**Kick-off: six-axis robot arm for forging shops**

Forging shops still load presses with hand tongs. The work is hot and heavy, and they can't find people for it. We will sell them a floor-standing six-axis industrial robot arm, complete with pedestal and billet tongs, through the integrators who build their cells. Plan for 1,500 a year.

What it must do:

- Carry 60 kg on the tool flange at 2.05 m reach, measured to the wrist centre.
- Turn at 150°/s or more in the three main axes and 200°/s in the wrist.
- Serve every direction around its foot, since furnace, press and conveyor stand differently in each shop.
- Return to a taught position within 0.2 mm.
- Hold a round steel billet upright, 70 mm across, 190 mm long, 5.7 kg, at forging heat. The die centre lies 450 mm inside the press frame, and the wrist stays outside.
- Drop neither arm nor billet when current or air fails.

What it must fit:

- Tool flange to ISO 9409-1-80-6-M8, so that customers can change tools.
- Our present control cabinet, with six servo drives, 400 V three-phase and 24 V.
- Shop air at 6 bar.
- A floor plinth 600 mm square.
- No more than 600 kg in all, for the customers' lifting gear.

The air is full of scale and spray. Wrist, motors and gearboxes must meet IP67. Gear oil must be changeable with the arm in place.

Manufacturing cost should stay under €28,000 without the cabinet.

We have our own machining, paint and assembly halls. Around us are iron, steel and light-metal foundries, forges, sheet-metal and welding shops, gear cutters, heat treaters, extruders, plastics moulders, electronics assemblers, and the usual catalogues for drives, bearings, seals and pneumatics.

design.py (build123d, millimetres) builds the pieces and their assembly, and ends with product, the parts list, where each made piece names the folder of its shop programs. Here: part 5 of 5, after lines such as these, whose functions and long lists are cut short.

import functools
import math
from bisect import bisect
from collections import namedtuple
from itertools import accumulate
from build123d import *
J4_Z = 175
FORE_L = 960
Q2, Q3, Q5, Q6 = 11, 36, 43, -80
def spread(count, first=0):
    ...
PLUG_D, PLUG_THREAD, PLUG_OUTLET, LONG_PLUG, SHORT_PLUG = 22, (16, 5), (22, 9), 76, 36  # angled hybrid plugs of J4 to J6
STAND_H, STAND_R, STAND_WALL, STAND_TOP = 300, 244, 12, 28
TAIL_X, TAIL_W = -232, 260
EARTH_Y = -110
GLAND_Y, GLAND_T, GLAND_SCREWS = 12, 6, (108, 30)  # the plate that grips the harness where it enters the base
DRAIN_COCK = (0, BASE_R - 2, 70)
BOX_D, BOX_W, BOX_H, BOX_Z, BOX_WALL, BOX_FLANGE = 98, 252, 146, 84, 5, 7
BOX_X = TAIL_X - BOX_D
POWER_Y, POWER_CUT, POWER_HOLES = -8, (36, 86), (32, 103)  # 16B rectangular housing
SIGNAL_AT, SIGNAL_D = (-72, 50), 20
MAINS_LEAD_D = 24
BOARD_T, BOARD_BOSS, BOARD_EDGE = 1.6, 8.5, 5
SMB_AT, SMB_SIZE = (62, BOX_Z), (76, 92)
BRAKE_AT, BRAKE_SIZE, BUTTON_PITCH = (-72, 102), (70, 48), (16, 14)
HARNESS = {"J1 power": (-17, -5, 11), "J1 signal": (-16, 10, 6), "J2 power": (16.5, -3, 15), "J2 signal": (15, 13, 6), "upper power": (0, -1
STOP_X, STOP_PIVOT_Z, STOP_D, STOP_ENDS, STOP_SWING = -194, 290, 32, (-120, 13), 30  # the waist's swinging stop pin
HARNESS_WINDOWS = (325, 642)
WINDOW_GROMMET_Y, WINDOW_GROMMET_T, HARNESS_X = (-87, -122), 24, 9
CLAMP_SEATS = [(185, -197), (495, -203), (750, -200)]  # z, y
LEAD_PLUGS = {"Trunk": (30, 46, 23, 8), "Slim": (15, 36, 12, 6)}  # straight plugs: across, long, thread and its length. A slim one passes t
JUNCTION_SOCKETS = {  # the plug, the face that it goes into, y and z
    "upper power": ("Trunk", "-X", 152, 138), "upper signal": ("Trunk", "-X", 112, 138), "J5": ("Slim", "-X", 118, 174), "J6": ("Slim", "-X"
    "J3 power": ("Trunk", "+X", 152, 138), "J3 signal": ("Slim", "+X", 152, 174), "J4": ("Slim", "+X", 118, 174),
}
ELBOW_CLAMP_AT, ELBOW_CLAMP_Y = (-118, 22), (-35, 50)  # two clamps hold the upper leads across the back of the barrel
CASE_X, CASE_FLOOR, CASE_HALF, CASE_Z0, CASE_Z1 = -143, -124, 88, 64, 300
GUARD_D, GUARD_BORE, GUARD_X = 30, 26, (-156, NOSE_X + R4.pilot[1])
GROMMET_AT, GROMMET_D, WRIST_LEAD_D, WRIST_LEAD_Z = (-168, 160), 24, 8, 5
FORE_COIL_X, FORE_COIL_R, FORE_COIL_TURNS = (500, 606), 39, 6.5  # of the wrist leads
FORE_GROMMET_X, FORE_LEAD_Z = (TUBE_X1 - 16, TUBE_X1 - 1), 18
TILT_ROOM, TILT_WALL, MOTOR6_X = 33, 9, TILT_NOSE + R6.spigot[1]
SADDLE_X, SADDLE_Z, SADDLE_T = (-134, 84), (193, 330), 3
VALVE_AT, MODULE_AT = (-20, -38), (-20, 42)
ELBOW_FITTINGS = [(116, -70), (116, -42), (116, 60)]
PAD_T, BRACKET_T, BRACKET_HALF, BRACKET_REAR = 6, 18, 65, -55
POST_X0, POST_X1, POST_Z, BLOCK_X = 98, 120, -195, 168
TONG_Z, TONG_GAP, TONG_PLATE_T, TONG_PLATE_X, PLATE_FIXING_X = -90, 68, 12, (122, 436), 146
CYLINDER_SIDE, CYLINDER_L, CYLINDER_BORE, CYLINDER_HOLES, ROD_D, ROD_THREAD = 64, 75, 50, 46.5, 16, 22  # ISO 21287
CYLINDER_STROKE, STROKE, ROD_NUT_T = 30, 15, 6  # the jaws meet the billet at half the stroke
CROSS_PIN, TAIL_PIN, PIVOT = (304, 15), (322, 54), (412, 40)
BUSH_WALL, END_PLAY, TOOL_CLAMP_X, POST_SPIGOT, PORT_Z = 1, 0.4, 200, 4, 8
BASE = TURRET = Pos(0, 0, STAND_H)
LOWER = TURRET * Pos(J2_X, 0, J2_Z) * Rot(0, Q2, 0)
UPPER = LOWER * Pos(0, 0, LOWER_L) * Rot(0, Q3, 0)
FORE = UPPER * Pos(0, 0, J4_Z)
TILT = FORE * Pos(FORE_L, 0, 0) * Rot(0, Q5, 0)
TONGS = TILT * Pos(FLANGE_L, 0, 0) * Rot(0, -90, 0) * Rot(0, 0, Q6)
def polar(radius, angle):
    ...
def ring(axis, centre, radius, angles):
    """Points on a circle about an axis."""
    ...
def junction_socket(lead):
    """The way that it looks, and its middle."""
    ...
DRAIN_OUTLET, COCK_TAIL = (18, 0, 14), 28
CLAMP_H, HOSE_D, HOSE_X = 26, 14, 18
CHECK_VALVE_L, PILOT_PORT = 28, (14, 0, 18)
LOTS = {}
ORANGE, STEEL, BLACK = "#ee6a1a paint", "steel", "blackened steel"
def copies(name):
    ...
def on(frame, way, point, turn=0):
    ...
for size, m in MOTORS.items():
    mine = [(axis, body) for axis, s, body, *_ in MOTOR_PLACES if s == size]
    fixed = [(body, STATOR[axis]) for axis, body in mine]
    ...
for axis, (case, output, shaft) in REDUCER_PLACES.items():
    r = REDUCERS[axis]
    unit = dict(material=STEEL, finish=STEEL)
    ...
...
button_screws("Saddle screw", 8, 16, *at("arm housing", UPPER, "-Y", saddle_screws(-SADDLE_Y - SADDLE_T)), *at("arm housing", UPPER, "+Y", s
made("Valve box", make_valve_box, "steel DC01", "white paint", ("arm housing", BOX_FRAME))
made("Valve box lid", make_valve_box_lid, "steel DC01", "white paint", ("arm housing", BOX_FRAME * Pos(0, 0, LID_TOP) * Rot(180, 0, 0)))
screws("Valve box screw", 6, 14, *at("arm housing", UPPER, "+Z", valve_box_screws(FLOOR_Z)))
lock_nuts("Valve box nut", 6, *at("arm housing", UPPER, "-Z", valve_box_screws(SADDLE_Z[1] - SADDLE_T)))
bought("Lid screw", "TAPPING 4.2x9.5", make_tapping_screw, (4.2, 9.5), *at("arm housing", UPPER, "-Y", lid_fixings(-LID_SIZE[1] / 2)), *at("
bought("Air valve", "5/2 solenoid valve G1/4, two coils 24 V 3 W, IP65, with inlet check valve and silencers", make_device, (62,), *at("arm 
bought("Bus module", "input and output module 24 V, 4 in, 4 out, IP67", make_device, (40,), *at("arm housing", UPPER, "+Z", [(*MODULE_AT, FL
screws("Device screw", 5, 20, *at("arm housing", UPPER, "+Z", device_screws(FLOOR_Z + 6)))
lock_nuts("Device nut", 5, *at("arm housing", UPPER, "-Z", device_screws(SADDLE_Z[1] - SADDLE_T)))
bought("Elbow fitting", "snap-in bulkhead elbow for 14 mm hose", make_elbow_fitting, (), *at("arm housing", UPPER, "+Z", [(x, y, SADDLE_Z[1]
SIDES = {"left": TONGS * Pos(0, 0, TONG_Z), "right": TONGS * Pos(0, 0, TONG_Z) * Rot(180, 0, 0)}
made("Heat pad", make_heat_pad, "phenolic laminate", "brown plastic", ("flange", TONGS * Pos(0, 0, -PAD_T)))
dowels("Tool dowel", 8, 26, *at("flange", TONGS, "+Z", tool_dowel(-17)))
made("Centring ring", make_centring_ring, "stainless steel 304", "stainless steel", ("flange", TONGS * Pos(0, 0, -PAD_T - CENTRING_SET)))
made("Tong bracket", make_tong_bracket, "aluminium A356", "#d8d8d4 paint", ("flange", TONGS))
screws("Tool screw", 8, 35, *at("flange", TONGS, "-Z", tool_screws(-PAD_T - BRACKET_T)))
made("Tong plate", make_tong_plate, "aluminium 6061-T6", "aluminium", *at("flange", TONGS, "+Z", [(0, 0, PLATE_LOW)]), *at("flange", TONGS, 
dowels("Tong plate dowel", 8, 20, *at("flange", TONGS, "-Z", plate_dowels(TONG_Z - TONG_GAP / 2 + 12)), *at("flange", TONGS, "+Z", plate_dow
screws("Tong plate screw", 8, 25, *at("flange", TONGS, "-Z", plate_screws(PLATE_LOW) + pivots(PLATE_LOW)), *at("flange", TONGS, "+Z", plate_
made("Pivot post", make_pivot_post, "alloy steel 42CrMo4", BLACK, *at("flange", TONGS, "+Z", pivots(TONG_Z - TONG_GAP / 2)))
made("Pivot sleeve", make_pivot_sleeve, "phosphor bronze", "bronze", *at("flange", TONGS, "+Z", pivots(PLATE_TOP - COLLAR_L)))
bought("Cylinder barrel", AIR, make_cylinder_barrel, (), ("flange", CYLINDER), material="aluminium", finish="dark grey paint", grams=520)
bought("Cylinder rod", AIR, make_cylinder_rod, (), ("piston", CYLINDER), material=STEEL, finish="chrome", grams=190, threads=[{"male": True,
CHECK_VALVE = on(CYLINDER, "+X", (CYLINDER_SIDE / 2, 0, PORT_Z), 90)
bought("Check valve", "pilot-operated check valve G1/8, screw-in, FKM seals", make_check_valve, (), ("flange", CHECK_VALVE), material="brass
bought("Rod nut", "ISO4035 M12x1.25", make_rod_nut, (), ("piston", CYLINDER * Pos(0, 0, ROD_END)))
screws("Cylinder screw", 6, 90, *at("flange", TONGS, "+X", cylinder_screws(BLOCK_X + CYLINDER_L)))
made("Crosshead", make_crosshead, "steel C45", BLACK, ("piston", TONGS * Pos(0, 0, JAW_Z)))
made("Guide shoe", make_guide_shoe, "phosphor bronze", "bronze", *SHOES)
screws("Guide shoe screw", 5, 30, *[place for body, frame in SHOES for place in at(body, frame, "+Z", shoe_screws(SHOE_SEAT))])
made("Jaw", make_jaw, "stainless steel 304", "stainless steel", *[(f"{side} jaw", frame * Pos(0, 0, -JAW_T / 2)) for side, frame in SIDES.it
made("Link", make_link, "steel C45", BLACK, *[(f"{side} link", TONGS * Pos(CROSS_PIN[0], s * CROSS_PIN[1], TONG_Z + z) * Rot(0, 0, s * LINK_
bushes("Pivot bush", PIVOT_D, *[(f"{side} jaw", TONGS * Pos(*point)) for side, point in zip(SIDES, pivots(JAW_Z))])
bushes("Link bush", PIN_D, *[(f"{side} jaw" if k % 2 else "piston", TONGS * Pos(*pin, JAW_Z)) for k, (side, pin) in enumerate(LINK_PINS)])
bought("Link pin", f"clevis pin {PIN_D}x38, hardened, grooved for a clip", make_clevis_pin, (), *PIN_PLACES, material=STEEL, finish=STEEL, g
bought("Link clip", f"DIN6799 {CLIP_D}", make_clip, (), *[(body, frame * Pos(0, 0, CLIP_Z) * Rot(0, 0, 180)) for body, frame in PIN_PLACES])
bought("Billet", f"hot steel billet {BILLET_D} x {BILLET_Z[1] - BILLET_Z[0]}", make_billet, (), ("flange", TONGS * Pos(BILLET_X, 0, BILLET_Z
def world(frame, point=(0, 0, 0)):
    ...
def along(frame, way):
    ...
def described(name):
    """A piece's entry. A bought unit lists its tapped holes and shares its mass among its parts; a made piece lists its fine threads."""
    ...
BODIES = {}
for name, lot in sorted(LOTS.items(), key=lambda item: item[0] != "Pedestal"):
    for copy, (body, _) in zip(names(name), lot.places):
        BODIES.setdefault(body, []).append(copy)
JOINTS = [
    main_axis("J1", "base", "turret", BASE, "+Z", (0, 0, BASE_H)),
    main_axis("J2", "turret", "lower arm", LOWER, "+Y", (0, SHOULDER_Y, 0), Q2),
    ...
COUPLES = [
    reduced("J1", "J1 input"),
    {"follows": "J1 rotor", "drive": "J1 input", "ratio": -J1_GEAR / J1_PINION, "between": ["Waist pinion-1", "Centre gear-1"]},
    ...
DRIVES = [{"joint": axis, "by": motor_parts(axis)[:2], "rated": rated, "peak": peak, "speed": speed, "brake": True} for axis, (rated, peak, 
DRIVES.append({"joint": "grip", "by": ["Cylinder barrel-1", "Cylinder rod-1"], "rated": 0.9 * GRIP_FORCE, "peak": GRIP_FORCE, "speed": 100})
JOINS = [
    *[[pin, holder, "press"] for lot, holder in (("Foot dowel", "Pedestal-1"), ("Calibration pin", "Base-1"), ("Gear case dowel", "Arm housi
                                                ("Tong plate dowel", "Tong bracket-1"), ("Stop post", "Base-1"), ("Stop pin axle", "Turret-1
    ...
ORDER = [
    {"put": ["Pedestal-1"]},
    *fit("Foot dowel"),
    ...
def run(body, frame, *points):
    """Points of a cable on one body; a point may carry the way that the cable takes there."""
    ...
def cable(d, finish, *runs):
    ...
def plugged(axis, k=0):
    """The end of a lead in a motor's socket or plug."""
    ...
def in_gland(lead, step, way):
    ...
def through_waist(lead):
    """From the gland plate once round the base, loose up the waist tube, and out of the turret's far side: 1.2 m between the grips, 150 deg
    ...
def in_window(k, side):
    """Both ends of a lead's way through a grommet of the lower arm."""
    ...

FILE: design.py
def through_lower_arm(side):
    """In a loop over the shoulder, of which J2 takes up 830 mm at the ends of its range, and up the hollow arm."""
    (low, high), x = HARNESS_WINDOWS, side * HARNESS_X
    return (run("turret", TURRET, (11, 143 + x, 393 - x), (55, 151 + x, 515), (140, 135 + x, 605), (300, 125 + x, 615), (425 + x, 115 + x, 640 - x))
            + run("lower arm", LOWER, (205, 45 - x, low - 60 - x), (95, -x, low - 62), (x + 12, -38 - x / 2, low - 42), *in_window(0, side), (0.7 * x, -150 - 0.7 * x, low + 100, "+Z"), (-18, -162 - x, low + 175), (-38 - 0.65 * x, -172 - 0.65 * x, high - 60, "+Z"), *in_window(1, side),
                  (42, LOOP_Y[0], high + 18 + x, (7, 0, 3))))


def about_y(centre, radius, angles, sense):
    """Points of an upright bend, with their ways."""
    return [(*point, way) for point, way in zip(ring("Y", centre, radius, angles), ring("Y", (0, 0, 0), 1, [angle + sense * 90 for angle in angles]))]


LOOP_Y, LOOP_RIM_R, LOOP_BEND_R, LOOP_AHEAD, LOOP_APART = (-111, -101), 138, 53, 32, 8  # planes of its two runs, its radii, degrees from the lower arm to its bight, half the leads' pitch


def round_elbow(lead, side):
    """A rolling loop in the gap between lower arm and arm housing, which neither sweeps. Its inner run lies on the reducer's rim behind the cable guide, and 255 degrees of J3 roll the bight
    160 degrees along it. The leads then cross the barrel in two clamps, and lie still from there to their plugs."""
    (outer, inner), off, bight = LOOP_Y, side * LOOP_APART, Q3 - 90 + LOOP_AHEAD
    centre = lambda y, angle: ring("Y", (0, y, 0), LOOP_RIM_R + LOOP_BEND_R, [angle])[0]
    x, y, z = ELBOW_CLAMP_AT[0] - CLAMP_H / 2 - 2, JUNCTION_SOCKETS[lead][2], ELBOW_CLAMP_AT[1] + side * HOSE_X
    return (run("lower arm", UPPER, *about_y(centre(outer, bight), LOOP_BEND_R - off, [bight], 1))
            + run("arm housing", UPPER, *about_y(centre(inner, bight), LOOP_BEND_R - off, [bight + 90, bight + 180], 1), *about_y((0, inner, 0), LOOP_RIM_R + off, (-70, -115, -164 - off), -1),
                  *[(x, clamp + dy, z, "+Y") for clamp in ELBOW_CLAMP_Y for dy in (-12, 12)], (x, y, 88, "+Z")) + in_junction(lead, -1))


def in_junction(lead, sense=1):
    """The end of a lead in its plug at the junction; the lead leaves there, or arrives if `sense` is -1."""
    way, middle = junction_socket(lead)
    return run("arm housing", on(UPPER, way, middle), (0, 0, LEAD_PLUGS[JUNCTION_SOCKETS[lead][0]][1], (0, 0, sense)))


def forearm_coil(side):
    """The two wrist leads are formed into one coil, which winds and unwinds with J4 between radii of 34 and 46: 2.45 m between the grips, 165 degrees a metre."""
    (start, end), quarters, r, z = FORE_COIL_X, round(4 * FORE_COIL_TURNS), side * FORE_COIL_R, side * 24
    rise = (end - start) / FORE_COIL_TURNS / math.tau
    coil = [(start + (end - start) * k / quarters, *polar(r, 90 * k + 180), (rise, *polar(r, 90 * k + 270))) for k in range(quarters + 1)]
    return [(start - 16, -z, z, (7, -7 * side, -2 * side)), *coil, (end + 11, z, z, (5, -8 * side, 3 * side))]


def to_wrist(lead, side):
    """From the junction round into the rear cover, down the lined guard tube, through the coil, and over or under the J5 motor into the far cover."""
    (x, height), z = GROMMET_AT, side * WRIST_LEAD_Z
    return (in_junction(lead) + run("arm housing", UPPER, (-130, JUNCTION_SOCKETS[lead][2] + 6, height + z + 6, "-X"), (x, CASE_HALF + 2, height + z, "-Y"), (x, 76, height + z, "-Y"), (x - 10, 27, J4_Z + z, "-Y"), (GUARD_X[0] + 7, -2, J4_Z + z, "+X"))
            + run("forearm", FORE, (GUARD_X[1], 0, z, "+X"), *forearm_coil(side), *[(x, 0, side * FORE_LEAD_Z, "+X") for x in FORE_GROMMET_X], (708, -8, side * 30), (745, 4, side * 46.5), (782, 58, side * 46.5)))


def round_trunnion():
    """A loose turn in the far cover's dome, which winds and unwinds with J5."""
    y = TILT_ROOM - 1 + LONG_PLUG - PLUG_OUTLET[1]
    return run("forearm", FORE, (830, y - 6, 44), (900, y, 54), *ring("Y", (FORE_L, y, 0), 60, range(90, -91, -30))) + run("tilt", TILT, (-14, y, -58), (-38, y, -46), (-49, y, -25, "+Z"), (-41, y, -7))


def dress(x, *loop):
    """From the floor, past the waist and the shoulder, and up the outside of the lower arm."""
    hub, clamps = -CLAMP_H / 2 - 2, CLAMP_SEATS[: 3 if x < 0 else 2]
    return (run("base", BASE, (520, -200 + x, 8 - STAND_H, "-X"), (345, -175 + x, -255), (280, -172 + x, -150), (212 + x / 2, -178 + x / 2, -4), (110 + x / 2, -190 + x / 2, 150)) + run("turret", TURRET, (70 + x / 2, -210 + x / 3, 290))
            + run("lower arm", LOWER, (11 + x / 2, -222, -74), (50 + x / 2, -224, 29), *[(x, y + hub, z + dz, "+Z") for z, y in clamps for dz in (-13, 13)], *loop))


def in_elbow(k, way="-X"):
    x, y = ELBOW_FITTINGS[k]
    return run("arm housing", UPPER, (x + 26, y, SADDLE_Z[1] - 14, way))


def in_valve_box(k, device, height, offset=(0, 0)):
    (x, y, _), top = Vector(ELBOW_FITTINGS[k]) + Vector(offset), SADDLE_Z[1] + 14
    return run("arm housing", UPPER, (x, y, top, "+Z"), (x - 30, (y + device[1]) / 2, top + 14 + height, "-X"), (device[0] + 40, device[1], FLOOR_Z + height, "-X"))


def to_cylinder(offset, x, z, stand=-1):
    """From the end of the tool hose, round the edge of the upper plate, into the cylinder's side."""
    y, top = HOSE_X + offset[0], TOOL_HOSE_Z + offset[1]
    return run("flange", TONGS, (TOOL_CLAMP_X + 16, y, top, "+X"), (TOOL_CLAMP_X + 42 - offset[0], 50, top, "+Y"), (x + 10, BRACKET_HALF + 20, TONG_Z + 30, "-Z"), (x, CYLINDER_SIDE / 2 + stand, z, "-Y"))


TOOL_HOSE_Z, IN_TOOL_HOSE = TOOL_CLAMP_Z + CLAMP_H / 2 + 2, [polar(2.4, angle) for angle in spread(3)]
SOCKET_X, CONTACT_X = BOX_X + 16, BOARD_X + BOARD_T + 2  # the contacts in the power socket, and in the boards' plugs
SMB_PLUGS = {"link": (-12, -36), "J1": (-12, 34), "J2": (-12, -22), "upper": (-27, 4)}  # on the measurement board
BRAKE_PLUG = (0, -18)  # on the back of the brake board


def on_board(plug):
    return CONTACT_X, SMB_AT[0] + SMB_PLUGS[plug][0], SMB_AT[1] + SMB_PLUGS[plug][1]


# The jackets end behind the gland plate's grommet, and each lead's cores run on to their plug in a loop of 190 to 240 mm
JACKET_END, CORES_D = -13, 7
SERVICE_LOOPS = {
    "J1 power": [(-283, 37, 87), (-262, 68, 113), (-250, 35, 136), (SOCKET_X, POWER_Y + 6, BOX_Z + 18, "-X")],
    "J1 signal": [(-293, 11, 134), (-299, -27, 128), (-280, -18, 93), (*on_board("J1"), "-X")],
    "J2 power": [(-279, -4, 37), (-256, -53, 31), (-263, -58, 72), (SOCKET_X, POWER_Y + 6, BOX_Z - 22, "-X")],
    "J2 signal": [(-282, -5, 66), (-289, -3, 31), (-275, 39, 31), (*on_board("J2"), "-X")],
    "upper power": [(-297, -49, 69), (-285, -63, 114), (-273, -21, 120), (SOCKET_X, POWER_Y, BOX_Z, "-X")],
    "upper signal": [(-286, 72, 68), (-273, 60, 27), (-264, 21, 41), (*on_board("upper"), "-X")],
}
POWER_LEAD, SIGNAL_LEAD, HOSE = "#d9651b rubber", "#2f6b3a rubber", "#55585a rubber"
# Rails, all from the controller's cabinet, which holds the six servo drives, the fuses, the contactors and the stop circuit; the stop button opens the contactors and drops the brakes:
#   3 x 400 V from one drive for each motor, through the power socket; rated / peak 21 / 52 A on two 40 A poles a phase and 4 mm2 (J2), 9 / 24 A on 40 A poles and 1.5 mm2 (J1, J3),
#   3 / 8 A (J4, J5) and 2 / 4 A (J6) on 16 A poles and 0.5 mm2; earth from the socket's frame to the base's earth screw, and in each power lead to its motor's frame;
#   24 V, 4 A for the brakes, through two monitored contactors in series and the power socket to the brake board, which feeds each coil by its own diode and clamps it at 30 V;
#   the coils return to earthed 0 V, so a chafed core blows the fuse and the brakes close; their pairs run back in the same lead;
#   24 V for the release buttons, live only while the cabinet's key switch stands at service;
#   24 V, 0.3 A through the signal connector to the measurement board, which gives the six encoders 5 V, and its cell's 3.6 V so that they count turns with the power off;
#   each encoder has its own RS-485 pair, through that board and connector, to its drive;
#   24 V, 0.5 A and the field bus through the dress cable to the bus module, which switches the air valve and reads the cylinder's two switches; air at 6 bar through the dress hose.
# Each power lead holds the phases, earth and the brake pair; each encoder lead three screened pairs. The upper harness carries J3 to J6 to the junction; J4, J5 and J6 have hybrid leads.
# The tool hose is a heat sleeve round two steel-braided PTFE air lines and the switches' lead. The check valve in the cylinder's closing port opens only to pressure in the opening line,
# so the tongs hold on when a hose, the air or the current fails.
# The outer hoses hang as an integrator laid them for one cell: the cell's program keeps J1, J4 and J6 within their slack, and the arm's own ranges are listed
CABLES = [
    cable(MAINS_LEAD_D, "black rubber", run("base", BASE, (BOX_X - 102, POWER_Y, BOX_Z, "-X"), (BOX_X - 125, POWER_Y, BOX_Z, "-X"), (BOX_X - 230, POWER_Y, -60, "-Z"), (BOX_X - 360, POWER_Y, MAINS_LEAD_D / 2 - STAND_H, "-X"))),
    cable(10, "black rubber", run("base", BASE, (BOX_X - 72, *SIGNAL_AT, "-X"), (BOX_X - 170, SIGNAL_AT[0], -80, "-Z"), (BOX_X - 290, SIGNAL_AT[0], 5 - STAND_H, "-X"))),
    cable(7, SIGNAL_LEAD, run("base", BASE, (BOX_X + 12, *SIGNAL_AT, "+X"), (-268, -15, 38, "+Y"), (*on_board("link"), "-X"))),
    cable(6, POWER_LEAD, run("base", BASE, (SOCKET_X, POWER_Y - 8, BOX_Z + 32, "+X"), (-275, -44, 104), (CONTACT_X, BRAKE_AT[0] + BRAKE_PLUG[0], BRAKE_AT[1] + BRAKE_PLUG[1], "-X"))),
    cable(4, "#9acd32 plastic", run("base", BASE, (SOCKET_X, POWER_Y - 12, BOX_Z - 36, "+X"), (-272, -70, 50), (TAIL_X - GLAND_T - 10, EARTH_Y, BOX_Z - 24), (TAIL_X - GLAND_T - 2, EARTH_Y, BOX_Z - 6, "+Z"))),
    cable(8, "black rubber", run("base", DRAIN_ELBOW, (*DRAIN_OUTLET, "+X")), run("base", BASE, (DRAIN_COCK[0], DRAIN_COCK[1] - COCK_TAIL, DRAIN_COCK[2], "+Y"))),
    cable(11, POWER_LEAD, through_waist("J1 power"), run("turret", TURRET, (-77, 153, 438), (-122, 139, 497)), plugged("J1", 0)),
    cable(6, SIGNAL_LEAD, through_waist("J1 signal"), run("turret", TURRET, (-61, 134, 410), (-99, 124, 487)), plugged("J1", 1)),
    cable(15, POWER_LEAD, through_waist("J2 power"), run("turret", TURRET, (59, 175, 332), (130, 218, 338)), plugged("J2", 1)),
    cable(6, SIGNAL_LEAD, through_waist("J2 signal"), run("turret", TURRET, (90, 170, 308), (180, 220, 325)), plugged("J2", 0)),
    cable(14, "black rubber", through_waist("upper power"), through_lower_arm(-1), round_elbow("upper power", -1)),
    cable(14, "black rubber", through_waist("upper signal"), through_lower_arm(1), round_elbow("upper signal", 1)),
    cable(11, POWER_LEAD, in_junction("J3 power"), run("arm housing", UPPER, (122, 172, 112), (128, 232, 42)), plugged("J3", 0)),
    cable(6, SIGNAL_LEAD, in_junction("J3 signal"), run("arm housing", UPPER, (142, 180, 130), (145, 235, 15)), plugged("J3", 1)),
    cable(WRIST_LEAD_D, POWER_LEAD, in_junction("J4"), run("arm housing", UPPER, (86, 122, 208, "+Z")), plugged("J4")),
    cable(WRIST_LEAD_D, POWER_LEAD, to_wrist("J5", -1), run("forearm", FORE, (812, 86, -49), (845, 99, -51), *ring("Y", (845, 101, -24), 27, range(-45, 91, 45))), plugged("J5")),
    cable(WRIST_LEAD_D, POWER_LEAD, to_wrist("J6", 1), round_trunnion(), plugged("J6")),
    cable(HOSE_D, HOSE, dress(-HOSE_X, (50, -222, 825), (150, -200, 829), (255, -170, 820)), run("arm housing", UPPER, (345, -135, 190), (272, -100, 280), (200, -72, 312)), in_elbow(0)),
    cable(HOSE_D, HOSE, dress(HOSE_X, (70, -222, 580), (181, -200, 660)), run("arm housing", UPPER, (417, -125, 133), (375, -100, 228), (280, -62, 288), (200, -44, 314)), in_elbow(1)),
    cable(8, "blue plastic", in_valve_box(1, VALVE_AT, 45)),
    cable(6, "black rubber", in_valve_box(0, MODULE_AT, 25)),
    *[cable(4, "blue plastic", in_valve_box(2, VALVE_AT, height, offset)) for height, offset in zip((18, 30), IN_TOOL_HOSE)],
    cable(4, "black rubber", in_valve_box(2, MODULE_AT, 14, IN_TOOL_HOSE[2])),
    cable(4, "black rubber", run("arm housing", UPPER, (*MODULE_AT, FLOOR_Z + 38, "+Z"), (MODULE_AT[0], 0, FLOOR_Z + 100, "-Y"), (*VALVE_AT, FLOOR_Z + 60, "-Z"))),
    cable(HOSE_D, "black rubber", in_elbow(2, "+X"), run("arm housing", UPPER, (215, 115, 265), (265, 118, 150), (284, 60, 50), (340, 15, -6), (454, 0, -11)),
          run("forearm", FORE, (660, 10, -85), (850, 30, -125)), run("flange", TONGS, (-105, -30, 0), (-75, 90, -45), (95, 100, -35), (150, 45, -24), (TOOL_CLAMP_X - 14, HOSE_X, TOOL_HOSE_Z, "+X"), (TOOL_CLAMP_X + 16, HOSE_X, TOOL_HOSE_Z, "+X"))),
    *[cable(4, STEEL, to_cylinder(offset, BLOCK_X + port, TONG_Z, stand)) for offset, port, stand in zip(IN_TOOL_HOSE, (PORT_Z, CYLINDER_L - PORT_Z), (CHECK_VALVE_L, -1))],
    cable(4, STEEL, run("flange", CHECK_VALVE, (*PILOT_PORT, "+X"), (CYLINDER_L - 2 * PORT_Z - 20, 0, PILOT_PORT[2], "+X"), (CYLINDER_L - 2 * PORT_Z - 2, 0, -1, "-Z"))),
    cable(4, "black rubber", to_cylinder(IN_TOOL_HOSE[2], BLOCK_X + CYLINDER_L / 2, TONG_Z + 12)),
    *[cable(min(CORES_D, HARNESS[lead][2]), POWER_LEAD if "power" in lead else SIGNAL_LEAD, run("base", BASE, in_gland(lead, JACKET_END, "-X"), *loop)) for lead, loop in SERVICE_LOOPS.items()],
]

SHOW = [
    {"move": {"J2": -22, "J3": -8, "J5": 30}, "seconds": 0.9},
    {"move": {"J1": 95, "J6": -Q6, "J4": 25}, "seconds": 1.2},
    {"move": {"J2": 24, "J3": -44, "J4": 0, "J5": 20}, "seconds": 1},
    {"move": {"grip": -STROKE}, "seconds": 0.4},
    {"move": {"J2": -15, "J3": -5, "J5": 20}, "seconds": 0.8},
    {"move": {"J1": 0, "J2": 0, "J3": 0, "J5": 0, "J6": 0}, "seconds": 1.4},
    {"move": {"grip": 0}, "seconds": 0.4},
]

if __name__ == "__main__":
    assembly = Compound(children=[
        *copies("Large motor stator"),  # Large motor stator
        *copies("Large motor rotor"),  # Large motor rotor
        *copies("Large motor bearing"),  # Large motor bearing
        *copies("Large motor brake"),  # Large motor brake
        *copies("Large motor encoder"),  # Large motor encoder
        *copies("Large motor cover"),  # Large motor cover
        *copies("Medium motor stator"),  # Medium motor stator
        *copies("Medium motor rotor"),  # Medium motor rotor
        *copies("Medium motor bearing"),  # Medium motor bearing
        *copies("Medium motor brake"),  # Medium motor brake
        *copies("Medium motor encoder"),  # Medium motor encoder
        *copies("Medium motor cover"),  # Medium motor cover
        *copies("Small motor stator"),  # Small motor stator
        *copies("Small motor rotor"),  # Small motor rotor
        *copies("Small motor bearing"),  # Small motor bearing
        *copies("Small motor brake"),  # Small motor brake
        *copies("Small motor encoder"),  # Small motor encoder
        *copies("Small motor cover"),  # Small motor cover
        *copies("Bend motor stator"),  # Bend motor stator
        *copies("Bend motor rotor"),  # Bend motor rotor
        *copies("Bend motor bearing"),  # Bend motor bearing
        *copies("Bend motor brake"),  # Bend motor brake
        *copies("Bend motor encoder"),  # Bend motor encoder
        *copies("Bend motor cover"),  # Bend motor cover
        *copies("Wrist motor stator"),  # Wrist motor stator
        *copies("Wrist motor rotor"),  # Wrist motor rotor
        *copies("Wrist motor bearing"),  # Wrist motor bearing
        *copies("Wrist motor brake"),  # Wrist motor brake
        *copies("Wrist motor encoder"),  # Wrist motor encoder
        *copies("Wrist motor cover"),  # Wrist motor cover
        *copies("J1 reducer case"),  # J1 reducer case
        *copies("J1 reducer output"),  # J1 reducer output
        *copies("J1 reducer input"),  # J1 reducer input
        *copies("J1 main bearing"),  # J1 main bearing
        *copies("J1 O-ring"),  # J1 O-ring
        *copies("J2 reducer case"),  # J2 reducer case
        *copies("J2 reducer output"),  # J2 reducer output
        *copies("J2 reducer input"),  # J2 reducer input
        *copies("J2 main bearing"),  # J2 main bearing
        *copies("J2 O-ring"),  # J2 O-ring
        *copies("J2 draw bolt"),  # J2 draw bolt
        *copies("J3 reducer case"),  # J3 reducer case
        *copies("J3 reducer output"),  # J3 reducer output
        *copies("J3 reducer input"),  # J3 reducer input
        *copies("J3 main bearing"),  # J3 main bearing
        *copies("J3 O-ring"),  # J3 O-ring
        *copies("J3 draw bolt"),  # J3 draw bolt
        *copies("J4 reducer case"),  # J4 reducer case
        *copies("J4 reducer output"),  # J4 reducer output
        *copies("J4 reducer input"),  # J4 reducer input
        *copies("J4 main bearing"),  # J4 main bearing
        *copies("J4 O-ring"),  # J4 O-ring
        *copies("J5 reducer case"),  # J5 reducer case
        *copies("J5 reducer output"),  # J5 reducer output
        *copies("J5 reducer input"),  # J5 reducer input
        *copies("J5 main bearing"),  # J5 main bearing
        *copies("J5 O-ring"),  # J5 O-ring
        *copies("J6 reducer case"),  # J6 reducer case
        *copies("J6 reducer output"),  # J6 reducer output
        *copies("J6 reducer input"),  # J6 reducer input
        *copies("J6 main bearing"),  # J6 main bearing
        *copies("J6 O-ring"),  # J6 O-ring
        *copies("Long motor plug"),  # Long motor plug
        *copies("Short motor plug"),  # Short motor plug
        *copies("Pedestal"),  # Pedestal
        *copies("Base"),  # Base
        *copies("Foot dowel"),  # Foot dowel
        *copies("Calibration pin"),  # Calibration pin
        *copies("Stop post"),  # Stop post
        *copies("Foot washer"),  # Foot washer
        *copies("Foot bolt"),  # Foot bolt
        *copies("Connector box"),  # Connector box
        *copies("Connector box screw"),  # Connector box screw
        *copies("Connector box lid"),  # Connector box lid
        *copies("Connector lid screw"),  # Connector lid screw
        *copies("Measurement board"),  # Measurement board
        *copies("Brake board"),  # Brake board
        *copies("Board screw"),  # Board screw
        *copies("Button cover"),  # Button cover
        *copies("Button guard"),  # Button guard
        *copies("Button guard screw"),  # Button guard screw
        *copies("Power socket"),  # Power socket
        *copies("Power plug"),  # Power plug
        *copies("Cable gland"),  # Cable gland
        *copies("Power socket screw"),  # Power socket screw
        *copies("Gland plate"),  # Gland plate
        *copies("Gland plate screw"),  # Gland plate screw
        *copies("Earth terminal"),  # Earth terminal
        *copies("Earth screw"),  # Earth screw
        *copies("Signal connector"),  # Signal connector
        *copies("Cable tube"),  # Cable tube
        *copies("Cable tube screw"),  # Cable tube screw
        *copies("Harness grommet"),  # Harness grommet
        *copies("Waist bush"),  # Waist bush
        *copies("Drain elbow"),  # Drain elbow
        *copies("Drain cock"),  # Drain cock
        *copies("J1 case screw"),  # J1 case screw
        *copies("Centre gear"),  # Centre gear
        *copies("Centre gear screw"),  # Centre gear screw
        *copies("Turret"),  # Turret
        *copies("Lip seal"),  # Lip seal
        *copies("Stop pin"),  # Stop pin
        *copies("Stop buffer"),  # Stop buffer
        *copies("Stop pin axle"),  # Stop pin axle
        *copies("Turret screw"),  # Turret screw
        *copies("Waist pinion"),  # Waist pinion
        *copies("Waist pinion washer"),  # Waist pinion washer
        *copies("Waist pinion screw"),  # Waist pinion screw
        *copies("J1 motor screw"),  # J1 motor screw
        *copies("Oil plug"),  # Oil plug
        *copies("J2 case screw"),  # J2 case screw
        *copies("J2 motor screw"),  # J2 motor screw
        *copies("Damper pin"),  # Damper pin
        *copies("Damper"),  # Damper
        *copies("Damper screw"),  # Damper screw
        *copies("Elbow damper"),  # Elbow damper
        *copies("Lower arm"),  # Lower arm
        *copies("J2 output screw"),  # J2 output screw
        *copies("J3 output screw"),  # J3 output screw
        *copies("Window grommet"),  # Window grommet
        *copies("Elbow grommet"),  # Elbow grommet
        *copies("Hose clamp"),  # Hose clamp
        *copies("Hose clamp screw"),  # Hose clamp screw
        *copies("Arm housing"),  # Arm housing
        *copies("Cable guide"),  # Cable guide
        *copies("J3 case screw"),  # J3 case screw
        *copies("J3 motor screw"),  # J3 motor screw
        *copies("Harness junction"),  # Harness junction
        *copies("Trunk plug"),  # Trunk plug
        *copies("Slim plug"),  # Slim plug
        *copies("Junction screw"),  # Junction screw
        *copies("J4 case screw"),  # J4 case screw
        *copies("Bulkhead seal"),  # Bulkhead seal
        *copies("Roll input seal"),  # Roll input seal
        *copies("Guard tube"),  # Guard tube
        *copies("Edge bush"),  # Edge bush
        *copies("Tube liner"),  # Tube liner
        *copies("Gear case"),  # Gear case
        *copies("Gear case dowel"),  # Gear case dowel
        *copies("Gear case screw"),  # Gear case screw
        *copies("J4 motor screw"),  # J4 motor screw
        *copies("Gear bearing outer ring"),  # Gear bearing outer ring
        *copies("Gear bearing inner ring"),  # Gear bearing inner ring
        *copies("Retaining washer"),  # Retaining washer
        *copies("Retaining screw"),  # Retaining screw
        *copies("Roll gear"),  # Roll gear
        *copies("Gear case seal"),  # Gear case seal
        *copies("Roll gear seal"),  # Roll gear seal
        *copies("Drive tube"),  # Drive tube
        *copies("Drive key"),  # Drive key
        *copies("Set screw"),  # Set screw
        *copies("Roll pinion"),  # Roll pinion
        *copies("Shaft washer"),  # Shaft washer
        *copies("Shaft screw"),  # Shaft screw

        *copies("Gear lid"),  # Gear lid
        *copies("Gear lid seal"),  # Gear lid seal
        *copies("Guard tube bush"),  # Guard tube bush
        *copies("Gear lid screw"),  # Gear lid screw
        *copies("Rear cover"),  # Rear cover
        *copies("Rear cover screw"),  # Rear cover screw
        *copies("Grommet"),  # Grommet
        *copies("Plug grommet"),  # Plug grommet
        *copies("Forearm"),  # Forearm
        *copies("Forearm washer"),  # Forearm washer
        *copies("Forearm screw"),  # Forearm screw
        *copies("Forearm grommet"),  # Forearm grommet
        *copies("Wrist housing"),  # Wrist housing
        *copies("Wrist dowel"),  # Wrist dowel
        *copies("Wrist washer"),  # Wrist washer
        *copies("Wrist screw"),  # Wrist screw
        *copies("Fork plate"),  # Fork plate
        *copies("Fork plate screw"),  # Fork plate screw
        *copies("J5 case screw"),  # J5 case screw
        *copies("J5 output screw"),  # J5 output screw
        *copies("J5 motor washer"),  # J5 motor washer
        *copies("J5 motor screw"),  # J5 motor screw
        *copies("Motor pulley"),  # Motor pulley
        *copies("Reducer pulley"),  # Reducer pulley
        *copies("Belt"),  # Belt
        *copies("Wrist cover"),  # Wrist cover
        *copies("Wrist cover screw"),  # Wrist cover screw
        *copies("Tilt housing"),  # Tilt housing
        *copies("Trunnion bearing outer ring"),  # Trunnion bearing outer ring
        *copies("Trunnion bearing inner ring"),  # Trunnion bearing inner ring
        *copies("Trunnion seal"),  # Trunnion seal
        *copies("Trunnion"),  # Trunnion
        *copies("Trunnion screw"),  # Trunnion screw
        *copies("J6 case screw"),  # J6 case screw
        *copies("J6 motor screw"),  # J6 motor screw
        *copies("Tool flange"),  # Tool flange
        *copies("Tool flange screw"),  # Tool flange screw
        *copies("Saddle"),  # Saddle
        *copies("Saddle screw"),  # Saddle screw
        *copies("Valve box"),  # Valve box
        *copies("Valve box lid"),  # Valve box lid
        *copies("Valve box screw"),  # Valve box screw
        *copies("Valve box nut"),  # Valve box nut
        *copies("Lid screw"),  # Lid screw
        *copies("Air valve"),  # Air valve
        *copies("Bus module"),  # Bus module
        *copies("Device screw"),  # Device screw
        *copies("Device nut"),  # Device nut
        *copies("Elbow fitting"),  # Elbow fitting
        *copies("Heat pad"),  # Heat pad
        *copies("Tool dowel"),  # Tool dowel
        *copies("Centring ring"),  # Centring ring
        *copies("Tong bracket"),  # Tong bracket
        *copies("Tool screw"),  # Tool screw
        *copies("Tong plate"),  # Tong plate
        *copies("Tong plate dowel"),  # Tong plate dowel
        *copies("Tong plate screw"),  # Tong plate screw
        *copies("Pivot post"),  # Pivot post
        *copies("Pivot sleeve"),  # Pivot sleeve
        *copies("Cylinder barrel"),  # Cylinder barrel
        *copies("Cylinder rod"),  # Cylinder rod
        *copies("Check valve"),  # Check valve
        *copies("Rod nut"),  # Rod nut
        *copies("Cylinder screw"),  # Cylinder screw
        *copies("Crosshead"),  # Crosshead
        *copies("Guide shoe"),  # Guide shoe
        *copies("Guide shoe screw"),  # Guide shoe screw
        *copies("Jaw"),  # Jaw
        *copies("Link"),  # Link
        *copies("Pivot bush"),  # Pivot bush
        *copies("Link bush"),  # Link bush
        *copies("Link pin"),  # Link pin
        *copies("Link clip"),  # Link clip
        *copies("Billet"),  # Billet
    ])
    product = {
        "name": "Six-axis foundry robot with billet tongs",
        "yearly": 1500,
        "pieces": {name: described(name) for name in LOTS},
        "bodies": BODIES,
        "joins": JOINS,
        "joints": JOINTS,
        "loops": [{"between": [f"{side} link", f"{side} jaw"], "at": world(frame, (*TAIL_PIN, 0)), "axis": along(frame, "+Z")} for side, frame in SIDES.items()],
        "stops": [{"joint": "grip", "at": -STROKE, "between": ["Cylinder rod-1", "Cylinder barrel-1"]}, {"joint": "grip", "at": 0, "between": ["Jaw-1", "Billet-1"]},
                  *[{"joint": "stop pin", "at": end, "between": ["Stop pin-1", "Turret-1"]} for end in (-STOP_SWING, STOP_SWING)]],
        "followers": [{"joint": "stop pin", "between": ["Stop buffer-1", "Stop post-1"], "pushed": True}],
        "couples": COUPLES,
        "drives": DRIVES,
        "tools": [{"on": "Tool flange-1", "at": world(TONGS), "payload_kg": 60}],
        "cables": CABLES,
        "order": ORDER,
        "show": SHOW,
        "stands": False,
        "mounted": ["Pedestal-1"],
        # 425 kg of the arm, and an estimate of 95 kg for pedestal, valve box, tongs and billet.
        # IP67 is the rating of wrist, motors and gearboxes; base, lower arm and valve box are only shielded and drain
        "spec": {"grams": 520000, "volts": 400, "ip": 67, "mates": [["Tool flange-1", "PCD 80"]]},
    }
